**Kick-off memo: omnidirectional base for a mobile UV sterilizing unit**

A start-up is developing a UV unit for hospital rooms and needs its first bases in users' hands. An operator walks behind and steers by gamepad. The lamp unit has its own supply and is not ours. We will build about 20 bases a year.

What the base must do:
- Carry 5 kg, with the load's centre up to 135 mm from the middle at any heading.
- Set off from rest in any direction at 0.25 m/s, without turning round first, and reach 0.5 m/s straight ahead.
- Hold or change the load's heading while travelling, with no limit on turns.
- Start fully loaded on a 5 degree ramp. Stopped or switched off there, it may creep at no more than 50 mm/s.
- Keep driving when a wheel crosses a 5 mm dip.
- Run two hours at an average of 25 W.

Limits:
- 420 x 420 mm in plan, turning on the spot within a 520 mm circle, to pass between beds.
- Carrying surface no higher than 140 mm; mass without load no more than 7 kg.
- Dry indoor floors.

It must work with:
- The buyer's chargers: 12.6 V, 1.5 A, 5.5 x 2.1 mm plug, for an 11.1 V lithium-ion battery.
- The buyer's 2.4 GHz gamepad receiver, 44 x 13 x 43 mm, on a six-wire adapter. It must stand in the open on top, where the buyer's engineers can change its signal wiring without soldering.

Safety and service:
- A stop button on the machine. Losing the radio link, or letting go of the gamepad, must also stop it.
- Charging without opening anything, and a battery change without taking off the body.

We have a general robotics workshop, with outside suppliers for casting, moulding, sheet work, machining, gears, printing, welding, finishing and electronics.

The designer's answer:

**What the brief comes down to**

I budget 5.5 kg for the base. The pieces add up to about 6.2 kg, so I size for 11.2 kg loaded.
- Ramp: 11.2 x 9.81 x sin 5° = 9.6 N. With rolling and a gentle start I allow 16 N, or 8 N per driven tyre.
- Load at the edge: 5 x 9.81 x 0.135 = 6.6 N m of tilt on whatever carries the deck.
- The same load across the ramp turns the deck with 6.6 x sin 5° = 0.58 N m.

**Moving sideways on ordinary tyres**

1. *Two driven wheels trail behind an upright pivot, and a third motor turns the platform about it.* Roller wheels would also go any way, but their small rollers meet every floor joint. A turntable centred on the axle is simpler, but its wheels must swing round before it can go sideways, which the brief rules out.

2. *The trail is 70 mm.* A sideways start at speed v turns the pivot at v/trail. I design for 0.3 m/s: 0.3/0.07 = 4.3 rad/s, or 41 rpm. A 40 mm trail would need 60 rpm even at 0.25 m/s, above the 47 rpm that the pivot drive gives under load. A longer trail swings the tyres wider and makes the skirt grow.

3. *The wheels are 80 x 24 mm on a 250 mm track.* The worst direction asks one wheel for 0.3 x √(1 + (125/70)²) = 0.61 m/s, or 147 rpm. The 30:1 gearmotors give 0.8 N m at 150 rpm on 11.1 V. The ramp needs 8 x 0.04 = 0.32 N m.

**Staying upright, and keeping the tyres down**

4. *Two front ball casters stand 128 mm ahead of the pivot and 136 mm apart.* Towards the sides the footing ends 101 mm from the pivot. The load shifts the mass centre by 5 x 135/11.2 = 60 mm, which leaves about 40 mm. Aft it would end at the axle, only 70 mm away, so a small tail caster behind the axle rides 1.5 mm clear and lands after 1 degree of pitch. Set on the floor, it would take weight off the tyres.

5. *Each wheel drive swings on two links about a fore-and-aft hinge.* Fixed wheels would lose grip in a dip, and fully sprung ones would let the deck lean with the load. So the motor bracket bears directly on the upper plate, and the spring moves only when the wheel is relieved. It is compressed 21 mm at 0.7 N/mm. Through levers of 88.5 and 112 mm that gives 11.6 N at the tyre, and the drive's own weight makes it about 15 N. At 6 mm of drop 13 N remain, or 10 N of grip at a friction of 0.8.

6. *A double-row 3901 bearing carries each wheel.* A tyre can see about 70 N, 19 mm outside the bearing's middle. The motor shaft slides in a D-bore and gives torque only.

**Turning the platform without end**

7. *Two 6806 bearings sit 13 mm apart on a hollow hub.* The 6.6 N m puts 6.6/0.013 = 510 N on each, well inside their static rating. A wave spring preloads the pair.

8. *An 18-tooth steel pinion drives an 82-tooth acetal gear, module 1.* This gives 1.5 N m continuously against the 0.58 N m needed. At the 3.7 N m peak the tooth force is 3.7/0.041 = 90 N. Acetal runs dry on steel.

9. *A 12-circuit slip ring hangs under the hub.* A loop of cable would limit the turns. Six circuits serve the receiver and six the controls. A printed guide, held between disc plate and disc, keeps push and pull off the rotor.

**A body that turns round its own chassis**

10. *The skirt is 375 mm across with cut corners.* A full square would sweep 530 mm; this sweeps 2 x √(187.5² + 130²) = 456 mm. Inside, the front caster housings pass its lower rim with 5.6 mm of air.

11. *Stop button, main switch and charge socket stand in a 16 mm deep bay in one corner.* The button's head is flush with the skirt, so it catches nothing. A second stop button, wired in series, stands in a like bay in the opposite corner: with one alone, an operator on the far side would have only the gamepad.

12. *The deck is 3 mm aluminium, 120 mm above the floor.* A 5 mm acetal disc closes its centre, 2 mm proud. A solderless breadboard on the deck carries the receiver upright. Four M5 press nuts, 280 mm apart lengthwise and 100 mm across, take the screws that hold the lamp unit: standing loose, it could slide off on a ramp or in a sudden stop.

**Power and stopping**

13. *The 11.1 V, 5.2 Ah pack* holds 58 Wh, or 2.3 h at 25 W. It comes out downwards through a door with two screws. A plug in the charge socket switches the robot off.

14. *Stopping shorts the motors through relays.* Either stop button opens their supply. So does a watchdog when the controller hangs, the radio link fails or the gamepad's button is released. From the motor's stall torque and free speed, a shorted wheel resists with about 0.17 N m per rad/s. On the ramp 0.19 N m per wheel gives 1.1 rad/s, or 44 mm/s.

**Making 20 a year**

No piece justifies a mould or die.
- *Plates, links, retainers, battery door:* laser-cut aluminium, with accurate holes drilled or reamed afterwards. The upper plate is also milled for its spring seats.
- *Motor brackets, caster bridge:* milled 6061. The hinge blocks are sawn bar, drilled.
- *Hub, pivot housing, posts, wheel hubs:* turned; the wheel hubs' D-bores are broached. Gear and pinion are turned, then hobbed.
- *Skirt, battery box, motor guard, wire guide:* printed PA12. The skirt comes in four sections, joined by screws and inserts.
- *Disc:* milled acetal. *Wheel springs:* coiled stainless wire. *Battery pad:* cut foam.
- *Control board:* four layers, from a board house.
- *Bought:* gearmotors, wheels, casters, bearings, slip ring, battery, switches, connectors and fasteners.

**Cables**

The three motors' leads run side by side under the upper plate, through one tie, to sockets that open upwards. The slip ring's two plugs are of different families and cannot be swapped. The second stop button's two wires run under the deck, in four stuck-on clips.

**Assembly and service**

1. Dowel and screw the hinge blocks to the lower plate. Build each drive aside, lower it in and press in its hinge pins.
2. Fit the casters, board, battery box, posts and springs.
3. Build hub, slip ring, pivot motor and home sensor on the upper plate. Screw it to the posts, add the motor guard and plug in the leads.
4. Lower the pivot housing, with gear and carrier, over the hub. Fit wave spring, washer, disc plate and wire guide.
5. Press the four nuts into the deck and stick the wire clips under it. Screw deck and skirt together, lower them as one body and fit six deck screws. Plug in the controls and fit the disc, breadboard and receiver.
6. Put the battery in from below and close the door.

**Check against the brief**

- 5 kg at 135 mm: met by calculation on a level floor, about 40 mm inside the footing, counting the tail caster. On the ramp those 40 mm are gone once the loaded base's mass centre lies 40/tan 5° = 457 mm up, and a sudden stop tips it sooner. The tallest safe load must be worked out and tested, both by tilting and by stopping from full speed down the ramp, sideways too; a taller one needs a wider footing.
- Any direction at 0.25 m/s: met, 0.3 m/s. Straight ahead: met, 0.63 m/s.
- Endless heading: met.
- Ramp start: torque met by calculation, tyre grip to be tested. Creep: missed with an off-centre load. Rolling straight down, the loaded base is calculated at 44 mm/s, but such a load can also turn the deck, at up to 0.7 rad/s or 95 mm/s at the load's centre, which is over the limit unless friction holds it, and that is untested. Even with the deck held, a load ahead of the pivot swings a base that stands across the ramp round its axle: the load's 5 x 9.81 x sin 5° x (0.07 + 0.135) = 0.88 N m and the base's own 6.2 x 9.81 x sin 5° x 0.07 = 0.37 N m, together 1.25 N m, against the shorted wheels' 2 x 0.17 x (125/40)² = 3.3 N m per rad/s make about 77 mm/s at the load's centre. Spring brakes that close when the motors are cut off must hold pivot and wheels. Their torque, their room and their current, which comes out of the 25 W, have still to be worked out. The model below doesn't have them, and they hold up its release.
- 5 mm dip: met, 6 mm of travel.
- Two hours: 2.3 h calculated from a full pack, to be tested.
- Plan and turning circle: met, 375 and 456 mm.
- Carrying surface: met, 122 mm.
- Mass: about 6.2 kg as drawn, over my own budget but 0.8 kg under the limit; to be weighed. The brakes come on top, so the verdict stays open until their mass is known to fit into that 0.8 kg.
- Charger: plug and current fit, but the blocking diode behind the socket takes some tenths of a volt, so the pack stops short of full; to be tested together with the two hours. If it then gives less than the 50 Wh that these need, a circuit with a smaller drop must replace the diode.
- Receiver and solder-free wiring: met.
- Charging and battery change: met.
- Stops: provided for in the circuit, to be tested with the controller's software.

Weak spots, of which I accept all but the last:
- The gap round the disc is open, so the base suits dry use only.
- Wires rise from the disc's centre and the receiver stands on the deck, so the load must stand on feet or beside them. I don't know the lamp unit's holes: where they miss the deck's press nuts, it needs cross bars.
- With the load aft, a hard start rocks the base on to its tail caster.
- The tail caster's housing is only 5.5 mm off the floor.
- The battery comes out from below, so the base must be raised or tipped to change it.
- Acetal and nylon age under UV-C; exposure to the lamp is untested. This one I can't accept yet: the buyer must tell me what dose reaches the base, and disc, skirt and wires then get a shield or other materials if they need it.

design.py (build123d, millimetres) builds the pieces and their assembly, and ends with product, the parts list, where each made piece names the folder of its shop programs. Its other words: bodies: what moves as one, the first standing still; joins: how the copies of a body hold; joints: a tree, each at 0 in the pose drawn; lifted: off the floor for this move; flexible: thin and springy; stops: copies that meet at the end of a range; couples: gears, screws, belts and cables; rolls: how it runs on the floor; springs: their two ends; cables: drawn only; order: each copy with the way it comes from, and how far; show: about six seconds of the product at work; along: threaded on before the wire is fixed; in_place: wound, tied or threaded where it sits; carries: the load of its use; yearly: how many are made in a year; spec: the ratings, loads, sizes and flows of such a product; drives: what moves each axis; tools: tool points with their payload; tolerances: datums, sizes and fits that matter, by piece. Part 1 of 3:

FILE: design.py
"""Omnidirectional mobile base: a two-wheel chassis trails under a platform that a third motor turns about an offset pivot."""
import functools
import math

from build123d import *


# ---- Platform: deck, skirt and what lies on the deck
DECK_W, DECK_T, DECK_TOP = 340, 3, 120
STRAIGHT = 260  # the straight sides of deck and skirt
DECK_Z = DECK_TOP - DECK_T
DECK_OPENING = 168
DECK_CIRCLE, SKIRT_CIRCLE = 220, 308
INDEX_PIN = (0, 92)
LOAD_NUTS, LOAD_NUT = [(140, 50), (140, -50), (-140, -50), (-140, 50)], (6.4, 1.3, 8.7, 2)  # M5 press nuts for the lamp unit: hole, shank, head and its height
SKIRT_W, SKIRT_TOP_W, BEVEL_H = 375, 343, 25
SKIRT_Z = 16  # above the floor
SKIRT_WALL, LEDGE_OPENING, RIM_W, RIM_T, REBATE_PLAY = 3, 320, 10, 5, 0.3
TAB_W, TAB_T, TAB_NOSE = 16, 9, 8
FLANGE_T, FLANGE_Y, JOINT_Y = 4, 169, 174  # where the skirt's sections meet
JOINT_SCREW_Z, JOINT_PEG_Z, PEG_D, PEG_L = (32, 68), 50, 4, 3
DISC_D, DISC_T, DISC_CIRCLE, DISC_BORE = 166, 5, 128, 13
DISC_SEAT_D, DISC_SEAT_DEPTH, DISC_HOLE = 4.4, 2.2, 2.6
DISC_TURN = 6  # of the disc's screws against the deck's axes
GUIDE_D, GUIDE_BORE, GUIDE_MOUTH, GUIDE_TOP, GUIDE_SLOT = 11, 6, 124, 132, 4.6
BREADBOARD, BREADBOARD_AT, BREADBOARD_TURN, PITCH = (83, 54, 9), (75, 99.5), -45, 2.54
ADAPTER, ADAPTER_AT, HEADER_H = (39, 18, 1.6), (-5, 21.5), 2.5
ADAPTER_SOCKET, RECEIVER, RECEIVER_AT = (39, 10, 14), (44, 13, 43), (-6, 23.5)
RECEIVER_TONGUE = (34, 6, 8)
CONTACT_GRIP = 0.03  # by which a plug or pin spreads its spring contacts

# ---- Controls, in the far left corner of the skirt: places along the facet and above the floor
CONTROL_TURN, FACET = 135, (SKIRT_W + STRAIGHT) / math.sqrt(8)
BAY_AT, BAY_MOUTH, BAY_FLOOR, BAY_DEPTH, BAY_R = (6, 58), (62, 70), (40, 58), 16, 4  # they stand in a bay, with the stop button's head flush with the skirt
STOP_AT, ROCKER_AT, JACK_AT = (6, 70), (15, 43), (-4, 43)
ROCKER_CUTOUT, STOP_D, JACK_D = (13, 19.2), 16, 12
STOP_HEAD, STOP_L, JACK_L, SWITCH_L, TAB_L = (28, 16), 22, 14, 17, 4
EYE_X, EYE_REACH, EYE_Z, EYE_W, EYE_BORE = -7, 40, 88, 14, 7  # keeps the controls' lead clear of the chassis
LEAD_TURN, LEAD_SLOT, LEAD_POCKET, LEAD_POCKET_R, LEAD_SOCKET_R = 150, 5, 16, 30, 44  # its way under the disc, along a spoke
STOP_LANE, WIRE_CLIP = (126, 120), (10, 10, 4.5)  # the wires to the second stop button, in the opposite corner: how far behind and beside the pivot they run, and their clips

# ---- The wire guide stands on the disc plate by a collar, and a key turns it
GUIDE_COLLAR, GUIDE_KEY, GUIDE_PLAY, DISC_SINK = (18, 0.5), (14, 12), 0.25, 20
ROTOR_BOND, ROTOR_FLOAT = 0.2, 2  # the silicone round the slip ring's rotor, and the air over its end

# ---- Chassis: x runs forward from the pivot, y to the left
WHEEL_D, WHEEL_W, TRACK, TRAIL = 80, 24, 250, 70
PLATE_T, LOWER_Z, UPPER_Z = 4, 22, 80
LOWER_TOP, UPPER_TOP = LOWER_Z + PLATE_T, UPPER_Z + PLATE_T
NOTCH_W, NOTCH_Y = 74, 50  # the drives sink into these notches, until their links meet the notches' ends
LOWER_NOSE = [(95, 52), (112, 38), (144, 30)]  # halves
LOWER_TAIL = [(-170, 12), (-124, 69), *((way * NOTCH_W / 2 - TRAIL, y) for way, y in ((-1, 69), (-1, NOTCH_Y), (1, NOTCH_Y), (1, 110)))]
LOWER_LEFT, LOWER_RIGHT = [(-6, 110), (-6, 145), (72, 145), (95, 122)], [(95, -75), (60, -110)]  # the edges keep under 4 or over 25 from the tyres
UPPER_TAIL = [(-28, 80), (-52, 111), (-88, 111), (-104, 69), (-122, 69)]  # half, with the wing that a motor bracket bears on
UPPER_LEFT, UPPER_RIGHT = [(112, 36), (53, 36), (36, 53), (-16, 53)], [(16, -80), (60, -46), (70, -36), (112, -36)]  # the board stays open from above
PLATE_R = 5
UPPER_WINDOW, UPPER_WINDOW_AT = (26, 70), (-78, 0)
POSTS = [(104, 28), (104, -28), (28, 45), (40, -50), (-114, 60), (-114, -60)]
POST_D, POST_L, POST_THREAD = 10, UPPER_Z - LOWER_TOP, 10
M3_CLEAR, M4_CLEAR, M6_CLEAR, M8_CLEAR = 3.4, 4.5, 6.6, 9
M3_SINK, M4_SINK = 6.72, 8.96  # ISO 10642

# ---- 37 mm gearmotors: z along the shaft from the front face, the gearbox's centre on +y
GEARBOX_D, GEARBOX_L, SHAFT_OFFSET = 37, 22, 7
WHEEL_MOTOR_SIZE, PIVOT_MOTOR_SIZE = (36.5, 90, 81), (34.5, 68, 51)  # the encoder cap's diameter, the length, and where the leads leave
BOSS_D, BOSS_L, SHAFT_D, SHAFT_L, SHAFT_FLAT, MOTOR_CIRCLE = 12, 6, 6, 22, 2.5, 31
WINDING_WIRE, ENCODER_LEAD = 1.8, 3.2  # 0.5 mm2; four cores of 0.14 mm2
MOTOR_WELL = 42  # the pivot motor hangs through the lower plate, into a guard
GUARD_D, GUARD_SOLE, GUARD_FLOOR, GUARD_GAP, GUARD_CIRCLE = 66, 44, 2, 1.5, 51
GUARD_ROOM = LOWER_Z - UPPER_Z + PIVOT_MOTOR_SIZE[1] + GUARD_GAP

# ---- Wheel drive, in the gearmotor's coordinates
MOTOR_FACE_Y = 92
WHEEL_BEARING = (12, 24, 10)  # 3901, double row: it takes the wheel's weight, tilt and thrust alone
WHEEL_JOURNAL, WHEEL_SEAT = WHEEL_BEARING[0] + 0.01, WHEEL_BEARING[1]  # m5 and H7: the bearing comes off with the hub
BRACKET_W, BRACKET_T, BRACKET_SHOULDER, BRACKET_TOP, BRACKET_TOP_W = 52, 19, 19, UPPER_Z - WHEEL_D / 2, 24
BRACKET_FOOT, WHEEL_BEARING_Z = WHEEL_D / 2 - LOWER_TOP, BRACKET_T - WHEEL_BEARING[2]
BRACKET_RELIEF, BRACKET_GRIP, SCREW_WELL = 21, 4, 6
BRACKET_SCREWS, BRACKET_DOWELS = [(-6, 13), (14, 5)], [(-6, 5), (14, 13)]  # y and z, in both ends
M4_THREAD, DOWEL_DEPTH = 10, 7
DOWEL_PRESS, DOWEL_SLIP = 2.98, 3.1  # reamed holes for 3 mm dowels
RETAINER, RETAINER_SCREWS, RETAINER_THREAD = (50, 30, 2), [(20, 0), (-20, 0)], 7
CIRCLIP, CIRCLIP_GAP, CIRCLIP_GROOVE = (15.5, 11.5, 1), 2, 1.1  # DIN 471, 12
WHEEL_MID = TRACK / 2 - MOTOR_FACE_Y
WEB_T, RIM_D, WHEEL_CIRCLE = 6, 64, 21
WEB_Z = WHEEL_MID - WEB_T / 2
WHEEL_HUB_D, WHEEL_HUB_L, D_BORE_PLAY, D_BORE_CORE, D_BORE_MOUTH, D_BORE_RELIEF = 30, 8, 0.04, 5, 7.2, 8

# ---- Suspension: each drive swings on two links about a fore-and-aft hinge. Its bracket bears on the upper plate; relieved, the wheel
# follows the floor 6 down, pressed on it with 15 to 13 N by its spring and its own weight
HINGE_Y, HINGE_Z, HINGE_PIN, END_PLAY = 13, 36, (6, 18), 0.25
BUSH_D, BUSH_L, BUSH_FLANGE = 8, 6, (12, 1)
LINK_T, LINK_EYE, LINK_R = 5, 8, 4
LINK_AXLE = (MOTOR_FACE_Y - HINGE_Y, WHEEL_D / 2 - HINGE_Z)  # the bracket's origin, from the hinge
LINK_L, LINK_TOP = LINK_AXLE[0] + BRACKET_T, LINK_AXLE[1] + BRACKET_SHOULDER + 1
DROOP = round(math.degrees(math.acos(LINK_EYE / math.hypot(NOTCH_Y - HINGE_Y, HINGE_Z - LOWER_TOP)) - math.atan2(NOTCH_Y - HINGE_Y, HINGE_Z - LOWER_TOP)), 2)
BLOCK, BLOCK_BORE, BLOCK_SCREWS, BLOCK_DOWELS = (12, 66, 20), HINGE_PIN[0] - 0.02, [(0, 21), (0, -21)], [(0, 28), (0, -28)]
BLOCK_X = BRACKET_W / 2 + LINK_T + BUSH_FLANGE[1] + END_PLAY + BLOCK[0] / 2  # before and behind the axle
SPRING_D, SPRING_WIRE, SPRING_COILS, SPRING_FREE = 12, 0.9, 6, 36
SPRING_SLOT, SPRING_SEAT = (14, 11), (12.5, 2)  # wide and deep
SPRING_L = SPRING_SLOT[1] + 2 * SPRING_SEAT[1]

# ---- Pivot
PIVOT_BEARING = (30, 42, 7)  # 6806
PIVOT_SEAT = PIVOT_BEARING[1] - 0.02  # as N7; the outer rings are also shut in against the rib
PIVOT_JOURNAL = PIVOT_BEARING[0] - 0.02  # as f6, and greased: the inner rings slide on the aluminium hub, also when it is warm
BEARING_Z, BEARING_GAP, CARRIER_Z = 86, 6, 108
UPPER_BEARING_Z, CARRIER_TOP = BEARING_Z + PIVOT_BEARING[2] + BEARING_GAP, CARRIER_Z + PLATE_T
HOUSING_L = CARRIER_TOP - BEARING_Z - 0.5
HOUSING_D, HOUSING_FLANGE_D, HOUSING_FLANGE_T, HOUSING_CIRCLE, HOUSING_RIB = 50, 68, 6, 60, 38.6
FLANGE_Z = CARRIER_Z - HOUSING_FLANGE_T
HUB_FLANGE_D, HUB_FLANGE_T, HUB_PILOT, HUB_CIRCLE = 64, 7, 42, 54
HUB_SHOULDER, HUB_STUB, HUB_BORE, HUB_TOP_CIRCLE, HUB_THREAD = 33, 15, 12, 24, 6.5
WAVE_SPRING = (34, 30.3, 1.5)  # as fitted, 3 free: the upper inner ring slides on the hub, and this spring alone preloads the pair
HUB_TOP = UPPER_BEARING_Z + PIVOT_BEARING[2] + WAVE_SPRING[2]
HUB_END, WASHER_D, WASHER_T = HUB_TOP - UPPER_Z, 36, 3
DISC_PLATE_T, DISC_PLATE_D, DISC_PLATE_CIRCLE, DISC_PLATE_WINDOW_D, DISC_PLATE_WINDOW_CIRCLE = DECK_Z - CARRIER_TOP, 138, 82, 28, 88
MODULE, GEAR_TEETH, PINION_TEETH, GEAR_W, BACKLASH = 1, 82, 18, 8, 0.08
PINION_AT = (0, -MODULE * (GEAR_TEETH + PINION_TEETH) / 2)
PINION_Z, PINION_W, PINION_HUB_D, PINION_HUB_L, PINION_SET_SCREW_Z = 6.5, 9, 15, 7, 3.6
CARRIER_D, CARRIER_RIM, CARRIER_HUB, SPOKE_W = 236, 216, 96, 22  # the windows uncover the plugs
DECK_POST_D, DECK_POST_SPIGOT, DECK_POST_H = 10, 6, DECK_Z - CARRIER_TOP
HOME_R, HOME_ANGLE, HOME_GAP, HALL_L, MAGNET, MAGNET_HOLE = 75, 120, 2, 32, (6, 3), 6.1
RING_D, RING_L, RING_FLANGE_D, RING_FLANGE_T, RING_CIRCLE, RING_SEAT = 22, 26, 44.5, 2.4, 35, 1
ROTOR_D, ROTOR_L, ROTOR_GRIP = 7.8, 9, 6
RING_Z = UPPER_Z - HUB_FLANGE_T + RING_SEAT
GUIDE_Z = RING_Z + ROTOR_L - ROTOR_GRIP

# ---- Front casters, on a rigid bridge: each side of the robot's footing lies 100 or more from the pivot
CASTER_X, CASTER_Y, FRONT_BALL_D, FRONT_CASTER_D, FRONT_CASTER_H, FRONT_BALL_PROUD, FRONT_STUD_L = 128, 68, 38, 54, 48, 11, 25
BRIDGE, BRIDGE_FOOT = (20, 164, 12), (50, FRONT_CASTER_H - LOWER_TOP)
BRIDGE_SCREWS, BRIDGE_DOWELS = [(0, 11), (0, -11)], [(0, 20), (0, -20)]

# ---- Tail caster, against tipping: bolted under the lower plate, 1.5 clear of the floor, it lands after 1 degree of pitch
TAIL_X, BALL_D, CASTER_D, CASTER_H, STUD_L = -158, 16, 24, 20.5, 14

# ---- Supply and control
BATTERY, BATTERY_X, BATTERY_SOCKET_Z = (56, 68, 37), 60, 18
PAD, PAD_SQUEEZE = (18, 56, 6), 1.9
BATTERY_Z = LOWER_Z + PAD[2] - PAD_SQUEEZE
BOX_ROOM, BOX_WALL, BOX_EARS = (BATTERY[0] + 1, BATTERY[1] + 1, BATTERY_Z + BATTERY[2] - LOWER_TOP), 2.5, [(37, -12), (-37, -12)]
HATCH, HATCH_REACH = (BATTERY[0] + 2, BATTERY[1] + 2), (36, 76)  # the opening under the battery, and its arm under the battery's plug and the board's fuse
DOOR_T, DOOR_LAP, DOOR_LUG, DOOR_SCREWS = 3, 4, 14, [(0, 81), (0, -42)]
HARNESS_AT, HARNESS, TIE = (-45, 34), (21, ENCODER_LEAD), (2.5, 1)  # the three motors' leads side by side under the upper plate, and their tie
BOARD, BOARD_AT, STANDOFF_H = (112, 90, 1.6), (32, 98), 15
BOARD_HOLES = [(-32, 41), (24, 41), (-52, -3), (24, -3), (-18, -41), (52, -41)]
BOARD_Z = LOWER_TOP + STANDOFF_H
CHANNEL_Y = (27, 7, -13)  # left wheel, right wheel, pivot
MOTOR_SOCKETS, ENCODER_SOCKETS = ([(x, y) for y in CHANNEL_Y] for x in (-50, 16))
INLET_AT, RING_SOCKETS, HOME_SOCKET_AT = (42, -34), [(-33, -39), (-33, -29)], (-49, -29)
# Connectors: the socket's length, width and height, how far the plug stands above it, poles, pitch, and the board's holes
VH2, XT30, INLINE = (7.9, 8.5, 9.4, 7, 2, 3.96, 1.7), (10.2, 5.2, 8, 9, 2, 5, 1.8), (14, 4.5, 9, 5, 6, 2, 0)
XH6, XH4, XH3 = ((2.5 * poles + 2.4, 5.8, 7, 3, poles, 2.5, 0.95) for poles in (6, 4, 3))
PH6 = (13.9, 4.5, 6, 2, 6, 2, 0.75)
RING_CONNECTORS = [PH6, XH6]  # receiver and controls: neither plug enters the other's socket
VH_LATCH = (4, 2)  # wide and proud; it faces the board's edge
SOCKETS = [*((place, 90, VH2) for place in MOTOR_SOCKETS), *((place, 90, XH4) for place in ENCODER_SOCKETS),
           *((place, 0, size) for place, size in zip(RING_SOCKETS, RING_CONNECTORS)), (INLET_AT, 0, XT30), (HOME_SOCKET_AT, 0, XH3)]

ON_FLOOR = (Align.CENTER, Align.CENTER, Align.MIN)
HANGING = (Align.CENTER, Align.CENTER, Align.MAX)


def circle_of(diameter, count, start=0, centre=(0, 0)):
    """Places evenly spaced on a bolt circle."""
    turns = [math.radians(start + 360 * k / count) for k in range(count)]
    return [(centre[0] + diameter / 2 * math.cos(t), centre[1] + diameter / 2 * math.sin(t)) for t in turns]


def octagon(width, straight):
    w, s = width / 2, straight / 2
    return [(s, -w), (w, -s), (w, s), (s, w), (-s, w), (-w, s), (-w, -s), (-s, -w)]


def inset_octagon(width, inset):
    """The skirt's or deck's outline, moved inward on all eight sides."""
    return octagon(width - 2 * inset, STRAIGHT - 2 * inset * math.tan(math.pi / 8))


def mirrored(half):
    return [(x, -y) for x, y in reversed(half)]


def both_sides(half):
    return [*half, *mirrored(half)]


def chamfered(corners):
    """A turned outline of (diameter, z) or (diameter, z, chamfer) as points (radius, z)."""
    points, out = [Vector(c[0] / 2, c[1]) for c in corners], []
    for k, corner in enumerate(corners):
        ends = (points[k - 1], points[(k + 1) % len(points)])
        out += [points[k] + (end - points[k]).normalized() * corner[2] for end in ends] if len(corner) > 2 else [points[k]]
    return [(p.X, p.Y) for p in out]


def half_section(corners):
    with BuildSketch(Plane.XZ) as section:
        with BuildLine():
            Polyline(chamfered(corners), close=True)
        make_face()
    return section.sketch


def spur_gear(teeth):
    """Involute teeth, 20 degrees, the first on +x."""
    pitch, pressure = MODULE * teeth / 2, math.radians(20)
    base, root, tip = pitch * math.cos(pressure), pitch - 1.25 * MODULE, pitch + MODULE
    involute = lambda a: math.tan(a) - a
    half = lambda r: (math.pi * MODULE / 2 - BACKLASH) / (2 * pitch) + involute(pressure) - involute(math.acos(min(base / r, 1)))
    at = lambda r, a: (r * math.cos(a), r * math.sin(a))
    up, down = ([at(r, way * half(r)) for r in (root, pitch, tip)] for way in (-1, 1))
    with BuildLine() as tooth:
        ThreePointArc(*up)
        Line(up[2], down[2])
        ThreePointArc(*reversed(down))
        Line(down[0], at(root, 2 * math.pi / teeth - half(root)))
    return Face(Wire([edge.rotate(Axis.Z, 360 * k / teeth) for k in range(teeth) for edge in tooth.edges()]))


# ---- Hole patterns
DECK_SCREWS, SKIRT_SCREWS, DISC_SCREWS = circle_of(DECK_CIRCLE, 6, 30), circle_of(SKIRT_CIRCLE, 6), circle_of(DISC_CIRCLE, 6, DISC_TURN)
CARRIER_SCREWS, GEAR_SCREWS = circle_of(HOUSING_CIRCLE, 6, 30), circle_of(HOUSING_CIRCLE, 6)
HUB_SCREWS, HUB_TOP_SCREWS, RING_SCREWS = circle_of(HUB_CIRCLE, 4, 45), circle_of(HUB_TOP_CIRCLE, 3), circle_of(RING_CIRCLE, 3)
MOTOR_HOLES = circle_of(MOTOR_CIRCLE, 6, 0, (0, SHAFT_OFFSET))
MOTOR_SCREWS = MOTOR_HOLES[:4]
PIVOT_MOTOR_SCREWS = [(PINION_AT[0] - x, PINION_AT[1] - y) for x, y in MOTOR_SCREWS]
WHEEL_SCREWS = circle_of(WHEEL_CIRCLE, 4, 45)
LINK_SCREWS, LINK_DOWELS = ([(LINK_AXLE[0] + z, LINK_AXLE[1] + y) for y, z in places] for places in (BRACKET_SCREWS, BRACKET_DOWELS))
BLOCKS, SPRING_SEATS = [(way * BLOCK_X - TRAIL, 0) for way in (1, -1)], both_sides([(-TRAIL, MOTOR_FACE_Y + BRACKET_T / 2)])
LOWER_SCREWS, LOWER_DOWELS = ([(at + x, y) for at, _ in BLOCKS for x, y in block] + [(CASTER_X + x, y) for x, y in bridge]
                              for block, bridge in ((BLOCK_SCREWS, BRIDGE_SCREWS), (BLOCK_DOWELS, BRIDGE_DOWELS)))
BOX_SCREWS, HATCH_SCREWS = ([(BATTERY_X + x, y) for x, y in places] for places in (BOX_EARS, DOOR_SCREWS))
MOTOR_WELL_AT = (PINION_AT[0], PINION_AT[1] - SHAFT_OFFSET)
GUARD_SCREWS = circle_of(GUARD_CIRCLE, 3, 0, MOTOR_WELL_AT)
STANDOFFS = [(BOARD_AT[0] + x, BOARD_AT[1] + y) for x, y in BOARD_HOLES]
LOWER_TAPPED = [*GUARD_SCREWS, *BOX_SCREWS, *HATCH_SCREWS, *STANDOFFS]
TIE_HOLES = [(HARNESS_AT[0] + side * (HARNESS[0] + TIE[1]) / 2, HARNESS_AT[1]) for side in (1, -1)]
DISC_PLATE_SCREWS, DISC_PLATE_WINDOWS = circle_of(DISC_PLATE_CIRCLE, 3), circle_of(DISC_PLATE_WINDOW_CIRCLE, 6, LEAD_TURN)[1:]
BRACKET_OUTLINE = [(y, x) for x, y in both_sides([(BRACKET_TOP, BRACKET_TOP_W / 2), (BRACKET_SHOULDER, BRACKET_W / 2), (-BRACKET_FOOT, BRACKET_W / 2)])][::-1]
HALL_AT, MAGNET_AT = circle_of(2 * HOME_R, 1, HOME_ANGLE)[0], (0, HOME_R)
CONTROL_FACE = Rot(0, 0, CONTROL_TURN) * Plane.YZ.offset(FACET).location
BAY_FACE = CONTROL_FACE * Pos(0, 0, -BAY_DEPTH)

# ---- Turned outlines, (diameter, z, chamfer): the outside upward, the inside downward
HUB_OUTSIDE = [(HUB_FLANGE_D, -HUB_FLANGE_T, 0.5), (HUB_FLANGE_D, 0, 0.5), (HUB_PILOT - 0.04, 0), (HUB_PILOT - 0.04, PLATE_T, 0.5), (HUB_SHOULDER, PLATE_T),
               (HUB_SHOULDER, BEARING_Z - UPPER_Z), (PIVOT_JOURNAL, BEARING_Z - UPPER_Z), (PIVOT_JOURNAL, HUB_END, 0.5), (HUB_STUB - 0.25, HUB_END),
               (HUB_STUB - 0.25, HUB_END + WASHER_T - 0.5, 0.4)]
HUB_INSIDE = [(HUB_BORE, HUB_OUTSIDE[-1][1]), (HUB_BORE, RING_SEAT - HUB_FLANGE_T, 0.5), (RING_FLANGE_D + 0.3, RING_SEAT - HUB_FLANGE_T), (RING_FLANGE_D + 0.3, -HUB_FLANGE_T, 0.3)]
HOUSING_OUTSIDE = [(HOUSING_D - 0.1, 0, 0.5), (HOUSING_D - 0.1, FLANGE_Z - BEARING_Z), (HOUSING_FLANGE_D, FLANGE_Z - BEARING_Z, 0.4), (HOUSING_FLANGE_D, CARRIER_Z - BEARING_Z, 0.4),
                   (HOUSING_D - 0.25, CARRIER_Z - BEARING_Z), (HOUSING_D - 0.25, HOUSING_L, 0.5)]
RIB_TOP = PIVOT_BEARING[2] + BEARING_GAP
HOUSING_INSIDE = [(PIVOT_SEAT + 0.6, HOUSING_L, 0.5), (PIVOT_SEAT + 0.6, RIB_TOP + PIVOT_BEARING[2] + 1), (PIVOT_SEAT, RIB_TOP + PIVOT_BEARING[2]), (PIVOT_SEAT, RIB_TOP),
                  (HOUSING_RIB, RIB_TOP), (HOUSING_RIB, PIVOT_BEARING[2]), (PIVOT_SEAT, PIVOT_BEARING[2]), (PIVOT_SEAT, 0, 0.5)]
GEAR_D, PINION_D = MODULE * (GEAR_TEETH + 2), MODULE * (PINION_TEETH + 2)
PINION_L = PINION_HUB_L + PINION_W
WHEEL_HUB_OUTSIDE = [(WHEEL_JOURNAL, BOSS_L + 1, 0.3), (WHEEL_JOURNAL, BRACKET_T), (15, BRACKET_T), (15, WEB_Z - WHEEL_HUB_L), (WHEEL_HUB_D, WEB_Z - WHEEL_HUB_L, 0.4),
                     (WHEEL_HUB_D, WEB_Z, 0.4), (11.9, WEB_Z), (11.9, WEB_Z + WEB_T - 1, 0.5)]
WHEEL_HUB_INSIDE = [(D_BORE_RELIEF, WHEEL_HUB_OUTSIDE[-1][1]), (D_BORE_RELIEF, SHAFT_L), (D_BORE_CORE, SHAFT_L), (D_BORE_CORE, WHEEL_HUB_OUTSIDE[0][1], (D_BORE_MOUTH - D_BORE_CORE) / 2)]
DECK_POST_OUTSIDE = [(DECK_POST_SPIGOT + 0.04, 0.5 - PLATE_T, 0.4), (DECK_POST_SPIGOT + 0.04, 0), (DECK_POST_D, 0), (DECK_POST_D, DECK_POST_H)]


# ======== Platform

def make_deck():
    with BuildPart() as deck:
        with BuildSketch():
            Polygon(octagon(DECK_W, STRAIGHT), align=None)
            Circle(DECK_OPENING / 2, mode=Mode.SUBTRACT)
        extrude(amount=DECK_T)
        with Locations(Plane.XY.offset(DECK_T)):
            with Locations(DECK_SCREWS):
                CounterSinkHole(M3_CLEAR / 2, M3_SINK / 2, counter_sink_angle=90)
            with Locations(SKIRT_SCREWS):
                Hole(1.5)  # M3
            with Locations(INDEX_PIN):
                Hole(M3_CLEAR / 2)
            with Locations(LOAD_NUTS):
                Hole(LOAD_NUT[0] / 2)
    return deck.part


@functools.cache
def skirt_body(inside):
    """The skirt's skin, or the room within its wall."""
    knee, slope = DECK_TOP - BEVEL_H, (SKIRT_W - SKIRT_TOP_W) / BEVEL_H
    ledge = DECK_Z - SKIRT_WALL
    rows = [(SKIRT_Z, octagon(SKIRT_W, STRAIGHT)), (knee, octagon(SKIRT_W, STRAIGHT)), (DECK_TOP, octagon(SKIRT_TOP_W, STRAIGHT))]
    if inside:
        rows = [(z, inset_octagon(w, SKIRT_WALL)) for z, w in ((SKIRT_Z + RIM_T, SKIRT_W), (knee - 1, SKIRT_W), (ledge, SKIRT_W - slope * (ledge - knee + 1)))]
    with BuildPart() as body:
        for z, outline in rows:
            with BuildSketch(Plane.XY.offset(z)):
                Polygon(outline, align=None)
        loft(ruled=True)
    return body.part


@functools.cache
def skirt_ring():
    """The whole skirt, with its rim, ledge, tabs and joint flanges; the sections are cut from it at the creases."""
    with BuildPart() as ring:
        add(skirt_body(False))
        add(skirt_body(True), mode=Mode.SUBTRACT)
        with BuildSketch(Plane.XY.offset(SKIRT_Z)):  # open below, inside a stiffening rim
            Polygon(inset_octagon(SKIRT_W, RIM_W), align=None)
        extrude(amount=RIM_T, mode=Mode.SUBTRACT)
        with BuildSketch(Plane.XY.offset(DECK_TOP)):
            Polygon(inset_octagon(DECK_W, (DECK_W - LEDGE_OPENING) / 2), align=None)
        extrude(amount=-DECK_T - SKIRT_WALL, mode=Mode.SUBTRACT)
        for x, y in SKIRT_SCREWS:  # a tab with a gusset for each screw
            turn, reach = (90 * math.copysign(1, y), abs(y)) if abs(y) > 1 else (90 - math.copysign(90, x), abs(x))
            tab = Plane(Pos(x, y, DECK_Z) * Rot(0, 0, turn))
            with BuildSketch(tab):
                with Locations((-TAB_NOSE, 0)):
                    RectangleRounded(SKIRT_W / 2 - reach + TAB_NOSE, TAB_W, 4, align=(Align.MIN, Align.CENTER))
            extrude(amount=-TAB_T)
            with BuildSketch(Plane(tab.origin, tab.x_dir, -tab.y_dir)):
                Polygon((TAB_NOSE, -TAB_T), (SKIRT_W / 2 - reach, -2 * BEVEL_H + TAB_T), (SKIRT_W / 2 - reach, -TAB_T), align=None)
            extrude(amount=SKIRT_WALL / 2, both=True)
        with Locations((0, 0, SKIRT_Z)):  # the joint flanges, and bosses for the inserts
            with GridLocations(STRAIGHT, SKIRT_W / 2 + FLANGE_Y, 2, 2):
                Box(2 * FLANGE_T, SKIRT_W / 2 - FLANGE_Y, DECK_Z - SKIRT_Z, align=ON_FLOOR)
        with Locations([(0, 0, z) for z in JOINT_SCREW_Z]):
            with GridLocations(STRAIGHT + 12, SKIRT_W / 2 + FLANGE_Y, 2, 2):
                Box(12, SKIRT_W / 2 - FLANGE_Y, 10)
        add(skirt_body(False), mode=Mode.INTERSECT)
        with BuildSketch(Plane.XY.offset(DECK_Z)):
            Polygon(inset_octagon(DECK_W, -REBATE_PLAY), align=None)
        extrude(amount=DECK_T, mode=Mode.SUBTRACT)
        with Locations([(x, y, DECK_Z) for x, y in SKIRT_SCREWS]):
            Cylinder(2, TAB_T, align=HANGING, mode=Mode.SUBTRACT)
    return ring.part


def make_skirt_front():
    with BuildPart() as front:
        add(skirt_ring())
        Box(STRAIGHT, SKIRT_W, 2 * DECK_TOP, align=(Align.CENTER, Align.MAX, Align.MIN), mode=Mode.INTERSECT)
        with BuildSketch(Plane.YZ):
            with Locations([(-JOINT_Y, z) for z in JOINT_SCREW_Z]):
                Circle(1.9)
            with Locations((-JOINT_Y, JOINT_PEG_Z)):
                Circle(PEG_D / 2 + 0.25)
        extrude(amount=STRAIGHT / 2, both=True, mode=Mode.SUBTRACT)
    return front.part


def skirt_side():
    joint = Plane.YZ.offset(STRAIGHT / 2)
    with BuildPart() as side:
        add(skirt_ring())
        split(bisect_by=joint, keep=Keep.TOP)
        with BuildSketch(joint):  # heat-set inserts M3
            with Locations([(way * JOINT_Y, z) for way in (1, -1) for z in JOINT_SCREW_Z]):
                Circle(2)
        extrude(amount=6, mode=Mode.SUBTRACT)
        with BuildSketch(joint):
            with Locations([(way * JOINT_Y, JOINT_PEG_Z) for way in (1, -1)]):
                Circle(PEG_D / 2)
        extrude(amount=-PEG_L)
        chamfer(side.faces().group_by(Axis.X)[0].edges(), 0.6)
    return side.part


def control_bay(wall):
    """The bay in the skirt's corner, grown by its wall."""
    with BuildPart() as bay:
        for (width, height), depth in ((BAY_MOUTH, 0), (BAY_FLOOR, BAY_DEPTH + wall)):
            with BuildSketch(Plane(CONTROL_FACE * Pos(*BAY_AT, -depth))):
                RectangleRounded(width + 2 * wall, height + 2 * wall, BAY_R + wall)
        loft(ruled=True)
    return bay.part


def side_with_bay(charging):
    """The left section, with a bay for a stop button, and for main switch and charge socket if it serves for charging."""
    with BuildPart() as side:
        add(skirt_side(), rotation=(0, 0, 180))
        add(control_bay(SKIRT_WALL) & skirt_body(False))
        with BuildSketch(Plane(Rot(0, 0, CONTROL_TURN) * Pos(FACET - EYE_REACH, EYE_X, EYE_Z))):
            Circle(EYE_W / 2)
            Rectangle(EYE_REACH - 1, EYE_W, align=(Align.MIN, Align.CENTER))
            Circle(EYE_BORE / 2, mode=Mode.SUBTRACT)
        extrude(amount=FLANGE_T)
        add(control_bay(0), mode=Mode.SUBTRACT)
        with BuildSketch(Plane(BAY_FACE)):
            with Locations(STOP_AT):
                Circle(STOP_D / 2 + 0.25)
            if charging:
                with Locations(ROCKER_AT):
                    Rectangle(*ROCKER_CUTOUT)  # for a 21 x 15 rocker switch
                with Locations(JACK_AT):
                    Circle(JACK_D / 2 + 0.25)
        extrude(amount=-SKIRT_WALL - 0.5, mode=Mode.SUBTRACT)
    return side.part


def make_skirt_control_side():
    return side_with_bay(True)


def make_skirt_side():
    """The right section, before its half turn: its bay holds the second stop button."""
    return side_with_bay(False)


def make_disc():
    with BuildPart() as disc:
        revolve(half_section([(DISC_BORE, 0, (DISC_SINK - DISC_BORE) / 2), (DISC_D, 0), (DISC_D, DISC_T, 0.5), (DISC_BORE, DISC_T, 0.5)]))
        with Locations([(x, y, DISC_T) for x, y in DISC_SCREWS]):
            CounterBoreHole(DISC_HOLE / 2, DISC_SEAT_D / 2, DISC_SEAT_DEPTH)
    return disc.part


def make_wire_guide():
    """Its collar, shut in under the disc, takes any push or pull off the slip ring's rotor, which gets torque only. Six wires leave under the disc, six over it."""
    mouth, top, seat = GUIDE_MOUTH - GUIDE_Z, GUIDE_TOP - GUIDE_Z, DECK_Z - GUIDE_Z
    (collar, lip), socket, socket_depth = GUIDE_COLLAR, ROTOR_D + 2 * ROTOR_BOND, ROTOR_GRIP + ROTOR_FLOAT
    key = Plane(Pos(0, 0, seat) * Rot(0, 0, LEAD_TURN))
    with BuildPart() as guide:
        with BuildSketch(key):
            RectangleRounded(*GUIDE_KEY, 2)
        extrude(amount=-DISC_PLATE_T)
        chamfer(guide.edges().group_by(Axis.Z)[0], 0.4)
        revolve(half_section([(0, 0), (GUIDE_D, 0, 0.3), (GUIDE_D, seat), (collar, seat), (collar, seat + lip), (GUIDE_D, seat + lip + (collar - GUIDE_D) / 2), (GUIDE_D, top, 1), (0, top)]))
        revolve(half_section([(0, 0), (socket, 0), (socket, socket_depth), (GUIDE_BORE, socket_depth), (GUIDE_BORE, top - 1.5), (0, top - 1.5)]), mode=Mode.SUBTRACT)
        with Locations((0, 0, mouth)):
            Box(GUIDE_D + 1, GUIDE_SLOT, top - mouth - 1.5, align=ON_FLOOR, mode=Mode.SUBTRACT)
            with Locations((-1.5, 0)):
                Box(GUIDE_D, GUIDE_D, top, align=(Align.MAX, Align.CENTER, Align.MIN), mode=Mode.SUBTRACT)
        with Locations(key):  # the lower mouth
            Box(GUIDE_D, GUIDE_SLOT, DISC_PLATE_T + 1, align=(Align.MIN, Align.CENTER, Align.MAX), mode=Mode.SUBTRACT)
    return guide.part


def make_breadboard():
    length, width, height = BREADBOARD
    with BuildPart() as board:
        with BuildSketch():
            RectangleRounded(length, width, 1)
        extrude(amount=height)
        with Locations((-28, -width / 2), (28, -width / 2), *((length / 2, y) for y in (-22, 0, 22))):  # dovetail pegs
            Box(3.5, 3.5, 6, align=ON_FLOOR)
        with BuildSketch(Plane.XY.offset(height)):
            Rectangle(length - 4, 2.6)
        extrude(amount=-2.5, mode=Mode.SUBTRACT)
        strips = [a * b for a in GridLocations(1, 7 * PITCH, 1, 2) for b in GridLocations(PITCH, PITCH, 30, 5)]
        rails = [a * b for a in GridLocations(6 * PITCH, 17.5 * PITCH, 5, 2) for b in GridLocations(PITCH, PITCH, 5, 2)]
        with Locations([Pos(0, 0, height) * contact for contact in strips + rails]):
            Box(1, 1, 5, align=HANGING, mode=Mode.SUBTRACT)
    return board.part


def make_adapter_board():
    """In the breadboard's coordinates, from its top face."""
    with BuildPart() as adapter:
        with Locations((*ADAPTER_AT, HEADER_H)):
            Box(*ADAPTER, align=ON_FLOOR)
        with Locations((0, 5.5 * PITCH)):
            Box(6 * PITCH, PITCH, HEADER_H, align=ON_FLOOR)
            with GridLocations(PITCH, 1, 6, 1):
                with Locations((0, 0, -4.5)):
                    Box(1 + CONTACT_GRIP, 1, 10, align=ON_FLOOR)
    return adapter.part


def make_adapter_socket():
    with BuildPart() as socket:
        with BuildSketch():
            RectangleRounded(*ADAPTER_SOCKET[:2], 2.5)
        extrude(amount=ADAPTER_SOCKET[2])
        with BuildSketch(Plane.XY.offset(ADAPTER_SOCKET[2])):
            RectangleRounded(*RECEIVER_TONGUE[:2], 2)
        extrude(amount=-RECEIVER_TONGUE[2] - 1, mode=Mode.SUBTRACT)
    return socket.part


def make_receiver():
    with BuildPart() as case:
        with BuildSketch():
            RectangleRounded(*RECEIVER[:2], 3)
        extrude(amount=RECEIVER[2])
        fillet(case.edges().group_by(Axis.Z)[-1], 1.5)
        with BuildSketch():
            RectangleRounded(*RECEIVER_TONGUE[:2], 2)
            offset(amount=CONTACT_GRIP / 2)
        extrude(amount=-RECEIVER_TONGUE[2])
        with Locations((-1.5, 0, RECEIVER[2])):
            Hole(2, 3)
    return case.part


def make_receiver_lamp():
    with BuildPart() as lamp:
        with Locations((0, 0, -3)):
            Cylinder(2, 4.5, align=ON_FLOOR)
        fillet(lamp.edges().group_by(Axis.Z)[-1], 1.5)
    return lamp.part


def make_cable_tie():
    with BuildPart() as tie:
        Cylinder(2.4, 2)
        with Locations((3.2, 0)):
            Box(3, 3, 3)
        Hole(1.65)
    return tie.part


def make_harness_tie():
    """Round the wires and the upper plate, from the plate's top face."""
    (width, height), (band, thick) = HARNESS, TIE
    with BuildPart() as tie:
        with BuildSketch(Plane.XZ):
            with Locations((0, -(PLATE_T + height) / 2)):
                RectangleRounded(width + 2 * thick, PLATE_T + height + 2 * thick, 1.5)
                RectangleRounded(width, PLATE_T + height, 0.5, mode=Mode.SUBTRACT)
        extrude(amount=band / 2, both=True)
        with Locations(((width + thick) / 2, 0)):
            Box(4.5, 4.5, 3.5, align=ON_FLOOR)
    return tie.part


def make_wire_clip():
    """From the deck's underside, round two wires along x."""
    with BuildPart() as clip:
        Box(*WIRE_CLIP, align=HANGING)
        with Locations((0, 0, INLINE[1] / 2 - DISC_PLATE_T)):
            Box(WIRE_CLIP[0] + 1, 3, 1.6, mode=Mode.SUBTRACT)
    return clip.part


def make_load_nut():
    """Pressed in from the deck's underside, so that the load pulls it tight."""
    hole, shank, head_d, head_h = LOAD_NUT
    with BuildPart() as piece:
        Cylinder(head_d / 2, head_h, align=HANGING)
        Cylinder(hole / 2 + 0.02, shank, align=ON_FLOOR)
        Hole(2.5)  # M5
    return piece.part


# ======== Pivot

def make_hollow_hub():
    with BuildPart() as hub:
        revolve(half_section(HUB_OUTSIDE + HUB_INSIDE))
        with Locations(HUB_SCREWS):
            Hole(2)  # M4
        with Locations([(x, y, HUB_END) for x, y in HUB_TOP_SCREWS]):
            Hole(1.5, HUB_THREAD)  # M3
        with Locations([(x, y, RING_SEAT - HUB_FLANGE_T) for x, y in RING_SCREWS]):
            Cylinder(1.5, HUB_THREAD, align=ON_FLOOR, mode=Mode.SUBTRACT)  # M3, for the slip ring's flange
    return hub.part


def make_pivot_housing():
    with BuildPart() as housing:
        revolve(half_section(HOUSING_OUTSIDE + HOUSING_INSIDE))  # two seats for bearings 6806
        with Locations(CARRIER_SCREWS + GEAR_SCREWS):
            Hole(1.5)  # M3
    return housing.part


def make_bearing_washer():
    """Seats on the hub's end, over the wave spring."""
    with BuildPart() as washer:
        with BuildSketch():
            Circle(WASHER_D / 2)
            Circle(HUB_STUB / 2, mode=Mode.SUBTRACT)
        extrude(amount=WASHER_T)
        with Locations([(x, y, WASHER_T) for x, y in HUB_TOP_SCREWS]):
            CounterSinkHole(M3_CLEAR / 2, M3_SINK / 2, counter_sink_angle=90)
    return washer.part


def make_disc_plate():
    """Lies on the carrier. It bears and drives the wire guide, and its slot holds the controls' wires and their plug."""
    with BuildPart() as plate:
        with BuildSketch():
            Circle(DISC_PLATE_D / 2)
            with Locations(DISC_PLATE_WINDOWS):
                Circle(DISC_PLATE_WINDOW_D / 2, mode=Mode.SUBTRACT)
        extrude(amount=DISC_PLATE_T)
        with BuildSketch(Plane(Rot(0, 0, LEAD_TURN))):
            RectangleRounded(*(size + 2 * GUIDE_PLAY for size in GUIDE_KEY), 1)
            Rectangle(DISC_PLATE_D, LEAD_SLOT, align=(Align.MIN, Align.CENTER))
            with Locations((LEAD_POCKET_R, 0)):
                RectangleRounded(DISC_PLATE_D, LEAD_POCKET, 3, align=(Align.MIN, Align.CENTER))
        extrude(amount=DISC_PLATE_T, mode=Mode.SUBTRACT)
        with Locations([(x, y, DISC_PLATE_T) for x, y in DISC_PLATE_SCREWS]):
            CounterSinkHole(M3_CLEAR / 2, M3_SINK / 2, counter_sink_angle=90)
        with Locations(DISC_SCREWS):
            Hole(1)  # M2
    return plate.part


def make_deck_carrier():
    with BuildPart() as carrier:
        Cylinder(CARRIER_D / 2, PLATE_T, align=ON_FLOOR)
        with BuildSketch() as windows:
            Circle(CARRIER_RIM / 2)
            Circle(CARRIER_HUB / 2, mode=Mode.SUBTRACT)
            with PolarLocations(0, 3, 30, 180):
                Rectangle(CARRIER_D, SPOKE_W, mode=Mode.SUBTRACT)
            fillet(windows.vertices(), PLATE_R)
        extrude(amount=PLATE_T, mode=Mode.SUBTRACT)
        Hole(HOUSING_D / 2)
        with Locations([(x, y, PLATE_T) for x, y in CARRIER_SCREWS]):
            CounterSinkHole(M3_CLEAR / 2, M3_SINK / 2, counter_sink_angle=90)
        with Locations(DISC_PLATE_SCREWS):
            Hole(1.5)  # M3
        with Locations(DECK_SCREWS):
            Hole(DECK_POST_SPIGOT / 2)
        with Locations(INDEX_PIN):
            Hole(DOWEL_PRESS / 2)
        with Locations(MAGNET_AT):
            Hole(MAGNET_HOLE / 2)
    return carrier.part


def make_deck_post():
    with BuildPart() as post:
        revolve(half_section(DECK_POST_OUTSIDE + [(3, DECK_POST_H), (3, DECK_POST_OUTSIDE[0][1])]))  # M3 through
    return post.part


def make_pivot_gear():
    with BuildPart() as gear:
        extrude(spur_gear(GEAR_TEETH), amount=GEAR_W)
        with Locations((0, 0, GEAR_W)):
            CounterSinkHole(HOUSING_D / 2, HOUSING_D / 2 + 0.5, counter_sink_angle=90)
        with Locations(GEAR_SCREWS):
            Hole(M3_CLEAR / 2)
    return gear.part


def make_pinion():
    with BuildPart() as pinion:
        revolve(half_section([(0, 0), (PINION_HUB_D, 0, 0.4), (PINION_HUB_D, PINION_HUB_L), (0, PINION_HUB_L)]))
        extrude(Pos(0, 0, PINION_HUB_L) * spur_gear(PINION_TEETH), amount=PINION_W)
        with Locations(Rot(180, 0, 0)):
            CounterSinkHole(SHAFT_D / 2, SHAFT_D / 2 + 0.4, counter_sink_angle=90)
        with Locations(Pos(0, 0, PINION_SET_SCREW_Z) * Rot(0, 90, 0)):
            Cylinder(2, PINION_HUB_D, align=ON_FLOOR, mode=Mode.SUBTRACT)  # M4 set screw on the shaft's flat
    return pinion.part


# ======== Chassis

def make_lower_plate():
    with BuildPart() as plate:
        with BuildSketch() as outline:
            Polygon([*both_sides(LOWER_NOSE), *LOWER_RIGHT, *mirrored(LOWER_TAIL), *LOWER_TAIL, *LOWER_LEFT][::-1], align=None)
            fillet(outline.vertices(), PLATE_R)
        extrude(amount=PLATE_T)
        with BuildSketch(Plane(Pos(BATTERY_X, 0, 0))) as hatch:
            Rectangle(*HATCH)
            Rectangle(*HATCH_REACH, align=(Align.CENTER, Align.MIN))
            fillet(hatch.vertices(), 2)
        extrude(amount=PLATE_T, mode=Mode.SUBTRACT)
        for d, places in ((MOTOR_WELL, [MOTOR_WELL_AT]), (M6_CLEAR, [(TAIL_X, 0)]), (M4_CLEAR, POSTS + LOWER_SCREWS), (DOWEL_SLIP, LOWER_DOWELS), (3, LOWER_TAPPED)):
            with Locations(places):
                Hole(d / 2)
    return plate.part


def make_upper_plate():
    with BuildPart() as plate:
        with BuildSketch() as outline:
            Polygon([*UPPER_LEFT, *both_sides(UPPER_TAIL), *UPPER_RIGHT], align=None)
            fillet(outline.vertices(), PLATE_R)
            with Locations(UPPER_WINDOW_AT):
                RectangleRounded(*UPPER_WINDOW, PLATE_R, mode=Mode.SUBTRACT)
        extrude(amount=PLATE_T)
        for d, places in ((HUB_PILOT, [(0, 0)]), (BOSS_D, [PINION_AT]), (8.4, [HALL_AT]), (M4_CLEAR, POSTS), (M3_CLEAR, TIE_HOLES)):
            with Locations(places):
                Hole(d / 2)
        for d, sink, places in ((M4_CLEAR, M4_SINK, HUB_SCREWS), (M3_CLEAR, M3_SINK, PIVOT_MOTOR_SCREWS)):
            with Locations([(x, y, PLATE_T) for x, y in places]):
                CounterSinkHole(d / 2, sink / 2, counter_sink_angle=90)
        with Locations(SPRING_SEATS):
            Cylinder(SPRING_SEAT[0] / 2, SPRING_SEAT[1], align=ON_FLOOR, mode=Mode.SUBTRACT)
    return plate.part


def make_chassis_post():
    with BuildPart() as post:
        revolve(half_section([(0, 0), (POST_D, 0, 0.4), (POST_D, POST_L, 0.4), (0, POST_L)]))
        with Locations((0, 0, 0), (0, 0, POST_L - POST_THREAD)):
            Cylinder(2, POST_THREAD, align=ON_FLOOR, mode=Mode.SUBTRACT)  # M4
    return post.part


def make_motor_bracket():
    """The two horns beside its spring bear on the upper plate."""
    with BuildPart() as bracket:
        with BuildSketch():
            Polygon(BRACKET_OUTLINE, align=None)
        extrude(amount=BRACKET_T)
        with Locations(Rot(180, 0, 0)):
            CounterSinkHole(BOSS_D / 2, BOSS_D / 2 + 0.4, counter_sink_angle=90)
        with Locations((0, 0, BRACKET_T)):
            Hole(BRACKET_RELIEF / 2, BRACKET_T - BOSS_L)
            CounterSinkHole(WHEEL_SEAT / 2, WHEEL_SEAT / 2 + 0.4, WHEEL_BEARING[2], 90)  # for a bearing 3901
            with Locations(RETAINER_SCREWS):
                Hole(1.5, RETAINER_THREAD)  # M3
            with Locations(MOTOR_SCREWS):
                CounterBoreHole(M3_CLEAR / 2, SCREW_WELL / 2, BRACKET_T - BRACKET_GRIP)
        for places, d, depth in ((BRACKET_SCREWS, 4, M4_THREAD), (BRACKET_DOWELS, DOWEL_PRESS, DOWEL_DEPTH)):  # M4 and dowels, for the links
            with Locations([Pos(way * BRACKET_W / 2, y, z) * Rot(0, way * 90, 0) for way in (1, -1) for y, z in places]):
                Hole(d / 2, depth)
        with Locations(Pos(0, BRACKET_TOP, BRACKET_T / 2) * Rot(-90, 0, 0)):
            Box(SPRING_SLOT[0], BRACKET_T, SPRING_SLOT[1], align=HANGING, mode=Mode.SUBTRACT)
            Hole(SPRING_SEAT[0] / 2, SPRING_SLOT[1] + SPRING_SEAT[1])
    return bracket.part


def make_swing_link():
    """From the hinge outward. Its lower edge is the wheel's lower stop."""
    with BuildPart() as link:
        with BuildSketch() as outline:
            Polygon((-LINK_EYE, -LINK_EYE), (LINK_L, -LINK_EYE), (LINK_L, LINK_TOP), (LINK_AXLE[0], LINK_TOP), (-LINK_EYE, LINK_EYE), align=None)
            fillet(outline.vertices(), LINK_R)
        extrude(amount=LINK_T)
        with Locations(Pos(0, 0, LINK_T), Rot(180, 0, 0)):
            CounterSinkHole(BUSH_D / 2, BUSH_D / 2 + 0.4, counter_sink_angle=90)  # H7, for the bush
        for d, places in ((M4_CLEAR, LINK_SCREWS), (DOWEL_SLIP, LINK_DOWELS)):
            with Locations(places):
                Hole(d / 2)
    return link.part


def make_hinge_block():
    """Holds one hinge pin of each drive."""
    with BuildPart() as block:
        Box(*BLOCK, align=ON_FLOOR)
        with Locations([Pos(way * BLOCK[0] / 2, side * HINGE_Y, HINGE_Z - LOWER_TOP) * Rot(0, way * 90, 0) for way in (1, -1) for side in (1, -1)]):
            CounterSinkHole(BLOCK_BORE / 2, BLOCK_BORE / 2 + 0.4, BLOCK[0], 90)
        for places, d, depth in ((BLOCK_SCREWS, 4, M4_THREAD), (BLOCK_DOWELS, DOWEL_PRESS, DOWEL_DEPTH + 0.5)):  # M4, and the dowels
            with Locations(places):
                Cylinder(d / 2, depth, align=ON_FLOOR, mode=Mode.SUBTRACT)
    return block.part


def make_wheel_spring():
    """The coil's envelope at its fitted length."""
    with BuildPart() as spring:
        Cylinder(SPRING_D / 2, SPRING_L, align=ON_FLOOR)
        Hole(SPRING_D / 2 - SPRING_WIRE)
    return spring.part


def make_bearing_retainer():
    with BuildPart() as retainer:
        with BuildSketch():
            SlotOverall(*RETAINER[:2])
            Circle(BRACKET_RELIEF / 2, mode=Mode.SUBTRACT)
            with Locations(RETAINER_SCREWS):
                Circle(M3_CLEAR / 2, mode=Mode.SUBTRACT)
        extrude(amount=RETAINER[2])
    return retainer.part


def d_bore():
    with BuildSketch() as bore:
        Circle(SHAFT_D / 2 + D_BORE_PLAY)
        with Locations((SHAFT_FLAT + D_BORE_PLAY, 0)):
            Rectangle(SHAFT_D, SHAFT_D, align=(Align.MIN, Align.CENTER), mode=Mode.SUBTRACT)
    return bore.sketch


def make_wheel_hub():
    """The motor's flatted shaft slides in its D-shaped bore, and gives it torque only."""
    groove = WHEEL_BEARING_Z - CIRCLIP_GROOVE
    with BuildPart() as hub:
        revolve(half_section(WHEEL_HUB_OUTSIDE + WHEEL_HUB_INSIDE))
        revolve(half_section([(CIRCLIP[1], groove), (CIRCLIP[0], groove), (CIRCLIP[0], WHEEL_BEARING_Z), (CIRCLIP[1], WHEEL_BEARING_Z)]), mode=Mode.SUBTRACT)
        extrude(d_bore(), amount=SHAFT_L, mode=Mode.SUBTRACT)
        with Locations(WHEEL_SCREWS):
            Hole(1.5)  # M3
    return hub.part

def make_caster_bridge():
    with BuildPart() as bridge:
        Box(BRIDGE[0], *BRIDGE_FOOT, align=ON_FLOOR)
        with Locations((0, 0, BRIDGE_FOOT[1])):
            Box(*BRIDGE, align=ON_FLOOR)
        with GridLocations(1, 2 * CASTER_Y, 1, 2):
            Hole(M8_CLEAR / 2)
        for places, d, depth in ((BRIDGE_SCREWS, 4, M4_THREAD), (BRIDGE_DOWELS, DOWEL_PRESS, DOWEL_DEPTH)):  # M4, and the dowels
            with Locations(places):
                Cylinder(d / 2, depth, align=ON_FLOOR, mode=Mode.SUBTRACT)
    return bridge.part


def make_motor_guard():
    """A skid round the pivot motor's encoder, from the lower plate's underside. Its spigot and rim lead a blow into the plate."""
    spigot, room, sole = MOTOR_WELL - 0.6, PIVOT_MOTOR_SIZE[0] + 2 * GUARD_GAP, -GUARD_ROOM - GUARD_FLOOR
    with BuildPart() as guard:
        revolve(half_section([(0, sole), (GUARD_SOLE, sole), (GUARD_D, -GUARD_FLOOR), (GUARD_D, 0), (spigot, 0), (spigot, PLATE_T - 0.5, 0.5), (room, PLATE_T - 0.5),
                              (room, -GUARD_ROOM), (0, -GUARD_ROOM)]))
        with Locations([Pos(x, y, sole) * Rot(180, 0, 0) for x, y in circle_of(GUARD_CIRCLE, 3)]):
            CounterBoreHole(1.9, 3.3, -sole - PLATE_T)
    return guard.part


def make_battery_box():
    """Stands over the hatch, open below, and toward the battery's plug."""
    width, length, height = BOX_ROOM
    with BuildPart() as box:
        with BuildSketch():
            RectangleRounded(width + 2 * BOX_WALL, length + 2 * BOX_WALL, 4)
        extrude(amount=height + BOX_WALL)
        with BuildSketch():
            SlotCenterPoint((0, BOX_EARS[0][1]), BOX_EARS[0], 10)
        extrude(amount=PLATE_T)
        with BuildSketch():
            RectangleRounded(width, length, 1)
        extrude(amount=height, mode=Mode.SUBTRACT)
        chamfer(box.faces().sort_by(Axis.Z)[0].inner_wires()[0].edges(), 0.6)
        Box(*HATCH_REACH, height - 8, align=(Align.CENTER, Align.MIN, Align.MIN), mode=Mode.SUBTRACT)
        with Locations(BOX_EARS):
            Hole(1.9)
    return box.part


def make_battery_door():
    """Under the lower plate: it holds the battery up, and covers its plug and the fuse."""
    with BuildPart() as door:
        with BuildSketch() as outline:
            RectangleRounded(*(size + 2 * DOOR_LAP for size in HATCH), 8)
            for width, (_, y) in zip((HATCH_REACH[0] + 2 * DOOR_LAP, DOOR_LUG), DOOR_SCREWS):
                with Locations((0, y / 2)):
                    RectangleRounded(width, abs(y) + DOOR_LUG, PLATE_R)
            fillet([v for v in outline.vertices() if math.isclose(abs(v.Y), HATCH[1] / 2 + DOOR_LAP) and abs(v.X) < HATCH_REACH[0] / 2 + DOOR_LAP + 1], 2)
        extrude(amount=DOOR_T)
        with Locations([Pos(place) * Rot(180, 0, 0) for place in DOOR_SCREWS]):
            CounterSinkHole(M3_CLEAR / 2, M3_SINK / 2, counter_sink_angle=90)
    return door.part


def make_battery_pad():
    with BuildPart() as pad:
        with BuildSketch():
            RectangleRounded(*PAD[:2], 2)
        extrude(amount=PAD[2])
    return pad.part


def make_control_board():
    with BuildPart() as board:
        with BuildSketch():
            RectangleRounded(*BOARD[:2], 2)
            with Locations(BOARD_HOLES):
                Circle(1.6, mode=Mode.SUBTRACT)
        extrude(amount=BOARD[2])
        for place, turn, (*_, poles, pitch, hole) in SOCKETS:
            with Locations(Pos(place) * Rot(0, 0, turn)):
                with GridLocations(pitch, 1, poles, 1):
                    Hole(hole / 2)
    return board.part


# ======== Bought units

def motor_outlet(cap_d, length, lead_z):
    return 0, SHAFT_OFFSET + cap_d / 2 + 1, -lead_z


def make_gearmotor(cap_d, length, lead_z):
    with BuildPart() as motor:
        with Locations((0, SHAFT_OFFSET)):
            Cylinder(GEARBOX_D / 2, GEARBOX_L, align=HANGING)
            Cylinder(cap_d / 2 - 0.25, length, align=HANGING)
            with Locations((0, 0, -length)):
                Cylinder(cap_d / 2, length - lead_z + 3, align=ON_FLOOR)  # the encoder's cap
        fillet(motor.edges().group_by(Axis.Z)[0], 2)
        with Locations(motor_outlet(cap_d, length, lead_z)):
            Box(8, 4, 4.4, align=(Align.CENTER, Align.MAX, Align.CENTER))
        Cylinder(BOSS_D / 2 - 0.02, BOSS_L, align=ON_FLOOR)
        with Locations((0, 0, BOSS_L)):
            Hole(SHAFT_D / 2 + 0.01, 2 * BOSS_L)
        with Locations(MOTOR_HOLES):
            Hole(1.5, 5)
    return motor.part


def make_gearmotor_shaft():
    with BuildPart() as shaft:
        revolve(half_section([(0, -BOSS_L), (SHAFT_D - 0.03, -BOSS_L), (SHAFT_D - 0.03, SHAFT_L, 0.4), (0, SHAFT_L)]))
        with Locations((SHAFT_FLAT, 0, BOSS_L + 1)):
            Box(SHAFT_D, SHAFT_D, SHAFT_L, align=(Align.MIN, Align.CENTER, Align.MIN), mode=Mode.SUBTRACT)
    return shaft.part


def make_wheel_centre():
    w, web = WHEEL_W / 2, WEB_T / 2
    with BuildPart() as centre:
        revolve(half_section([(12, -web), (RIM_D - 7, -web), (RIM_D - 5, -w), (RIM_D, -w), (RIM_D, w), (RIM_D - 5, w), (RIM_D - 7, web), (12, web)]))
        with Locations(WHEEL_SCREWS):
            Hole(M3_CLEAR / 2)
        with PolarLocations(21, 8):
            Hole(4.5)
    return centre.part


def make_tyre():
    with BuildPart() as tyre:
        Cylinder(WHEEL_D / 2, WHEEL_W)
        fillet(tyre.edges().filter_by(GeomType.CIRCLE), 6)
        Hole(RIM_D / 2)
    return tyre.part


def ball_caster(ball_d, d, height, proud, flats, stud_d, stud_l):
    """Housing and ball, from the seating face; the ball reaches to height below it."""
    with BuildPart() as caster:
        revolve(half_section([(0, proud - height), (d, proud - height, d / 8), (d, -4), (0, -4)]))
        with BuildSketch():
            RegularPolygon(flats / 2, 6, major_radius=False)
        extrude(amount=-4)
        Cylinder(stud_d / 2, stud_l, align=ON_FLOOR)
        with Locations((0, 0, ball_d / 2 - height)):
            Sphere(ball_d / 2 + 0.03, mode=Mode.SUBTRACT)
    with BuildPart() as ball:
        with Locations((0, 0, ball_d / 2 - height)):
            Sphere(ball_d / 2)
    return caster.part, ball.part


def make_link_bush():
    """From under its flange; the bore as it is when pressed in."""
    bore, (flange_d, flange_t) = HINGE_PIN[0] + 0.05, BUSH_FLANGE
    with BuildPart() as bush:
        revolve(half_section([(BUSH_D + 0.04, flange_t - BUSH_L, 0.3), (BUSH_D + 0.04, 0), (flange_d, 0), (flange_d, flange_t), (bore, flange_t), (bore, flange_t - BUSH_L)]))
    return bush.part


def bearing_rings(bore, outside, width):
    section = outside - bore
    land, seal = bore + 0.32 * section, outside - 0.32 * section
    with BuildPart() as inner:
        revolve(half_section([(bore, 0, 0.3), (land, 0), (land, width), (bore, width, 0.3)]))
    with BuildPart() as outer:
        revolve(half_section([(land + 0.1, 0.3), (seal, 0.3), (seal, 0), (outside, 0, 0.3), (outside, width, 0.3), (seal, width), (seal, width - 0.3), (land + 0.1, width - 0.3)]))
    return inner.part, outer.part
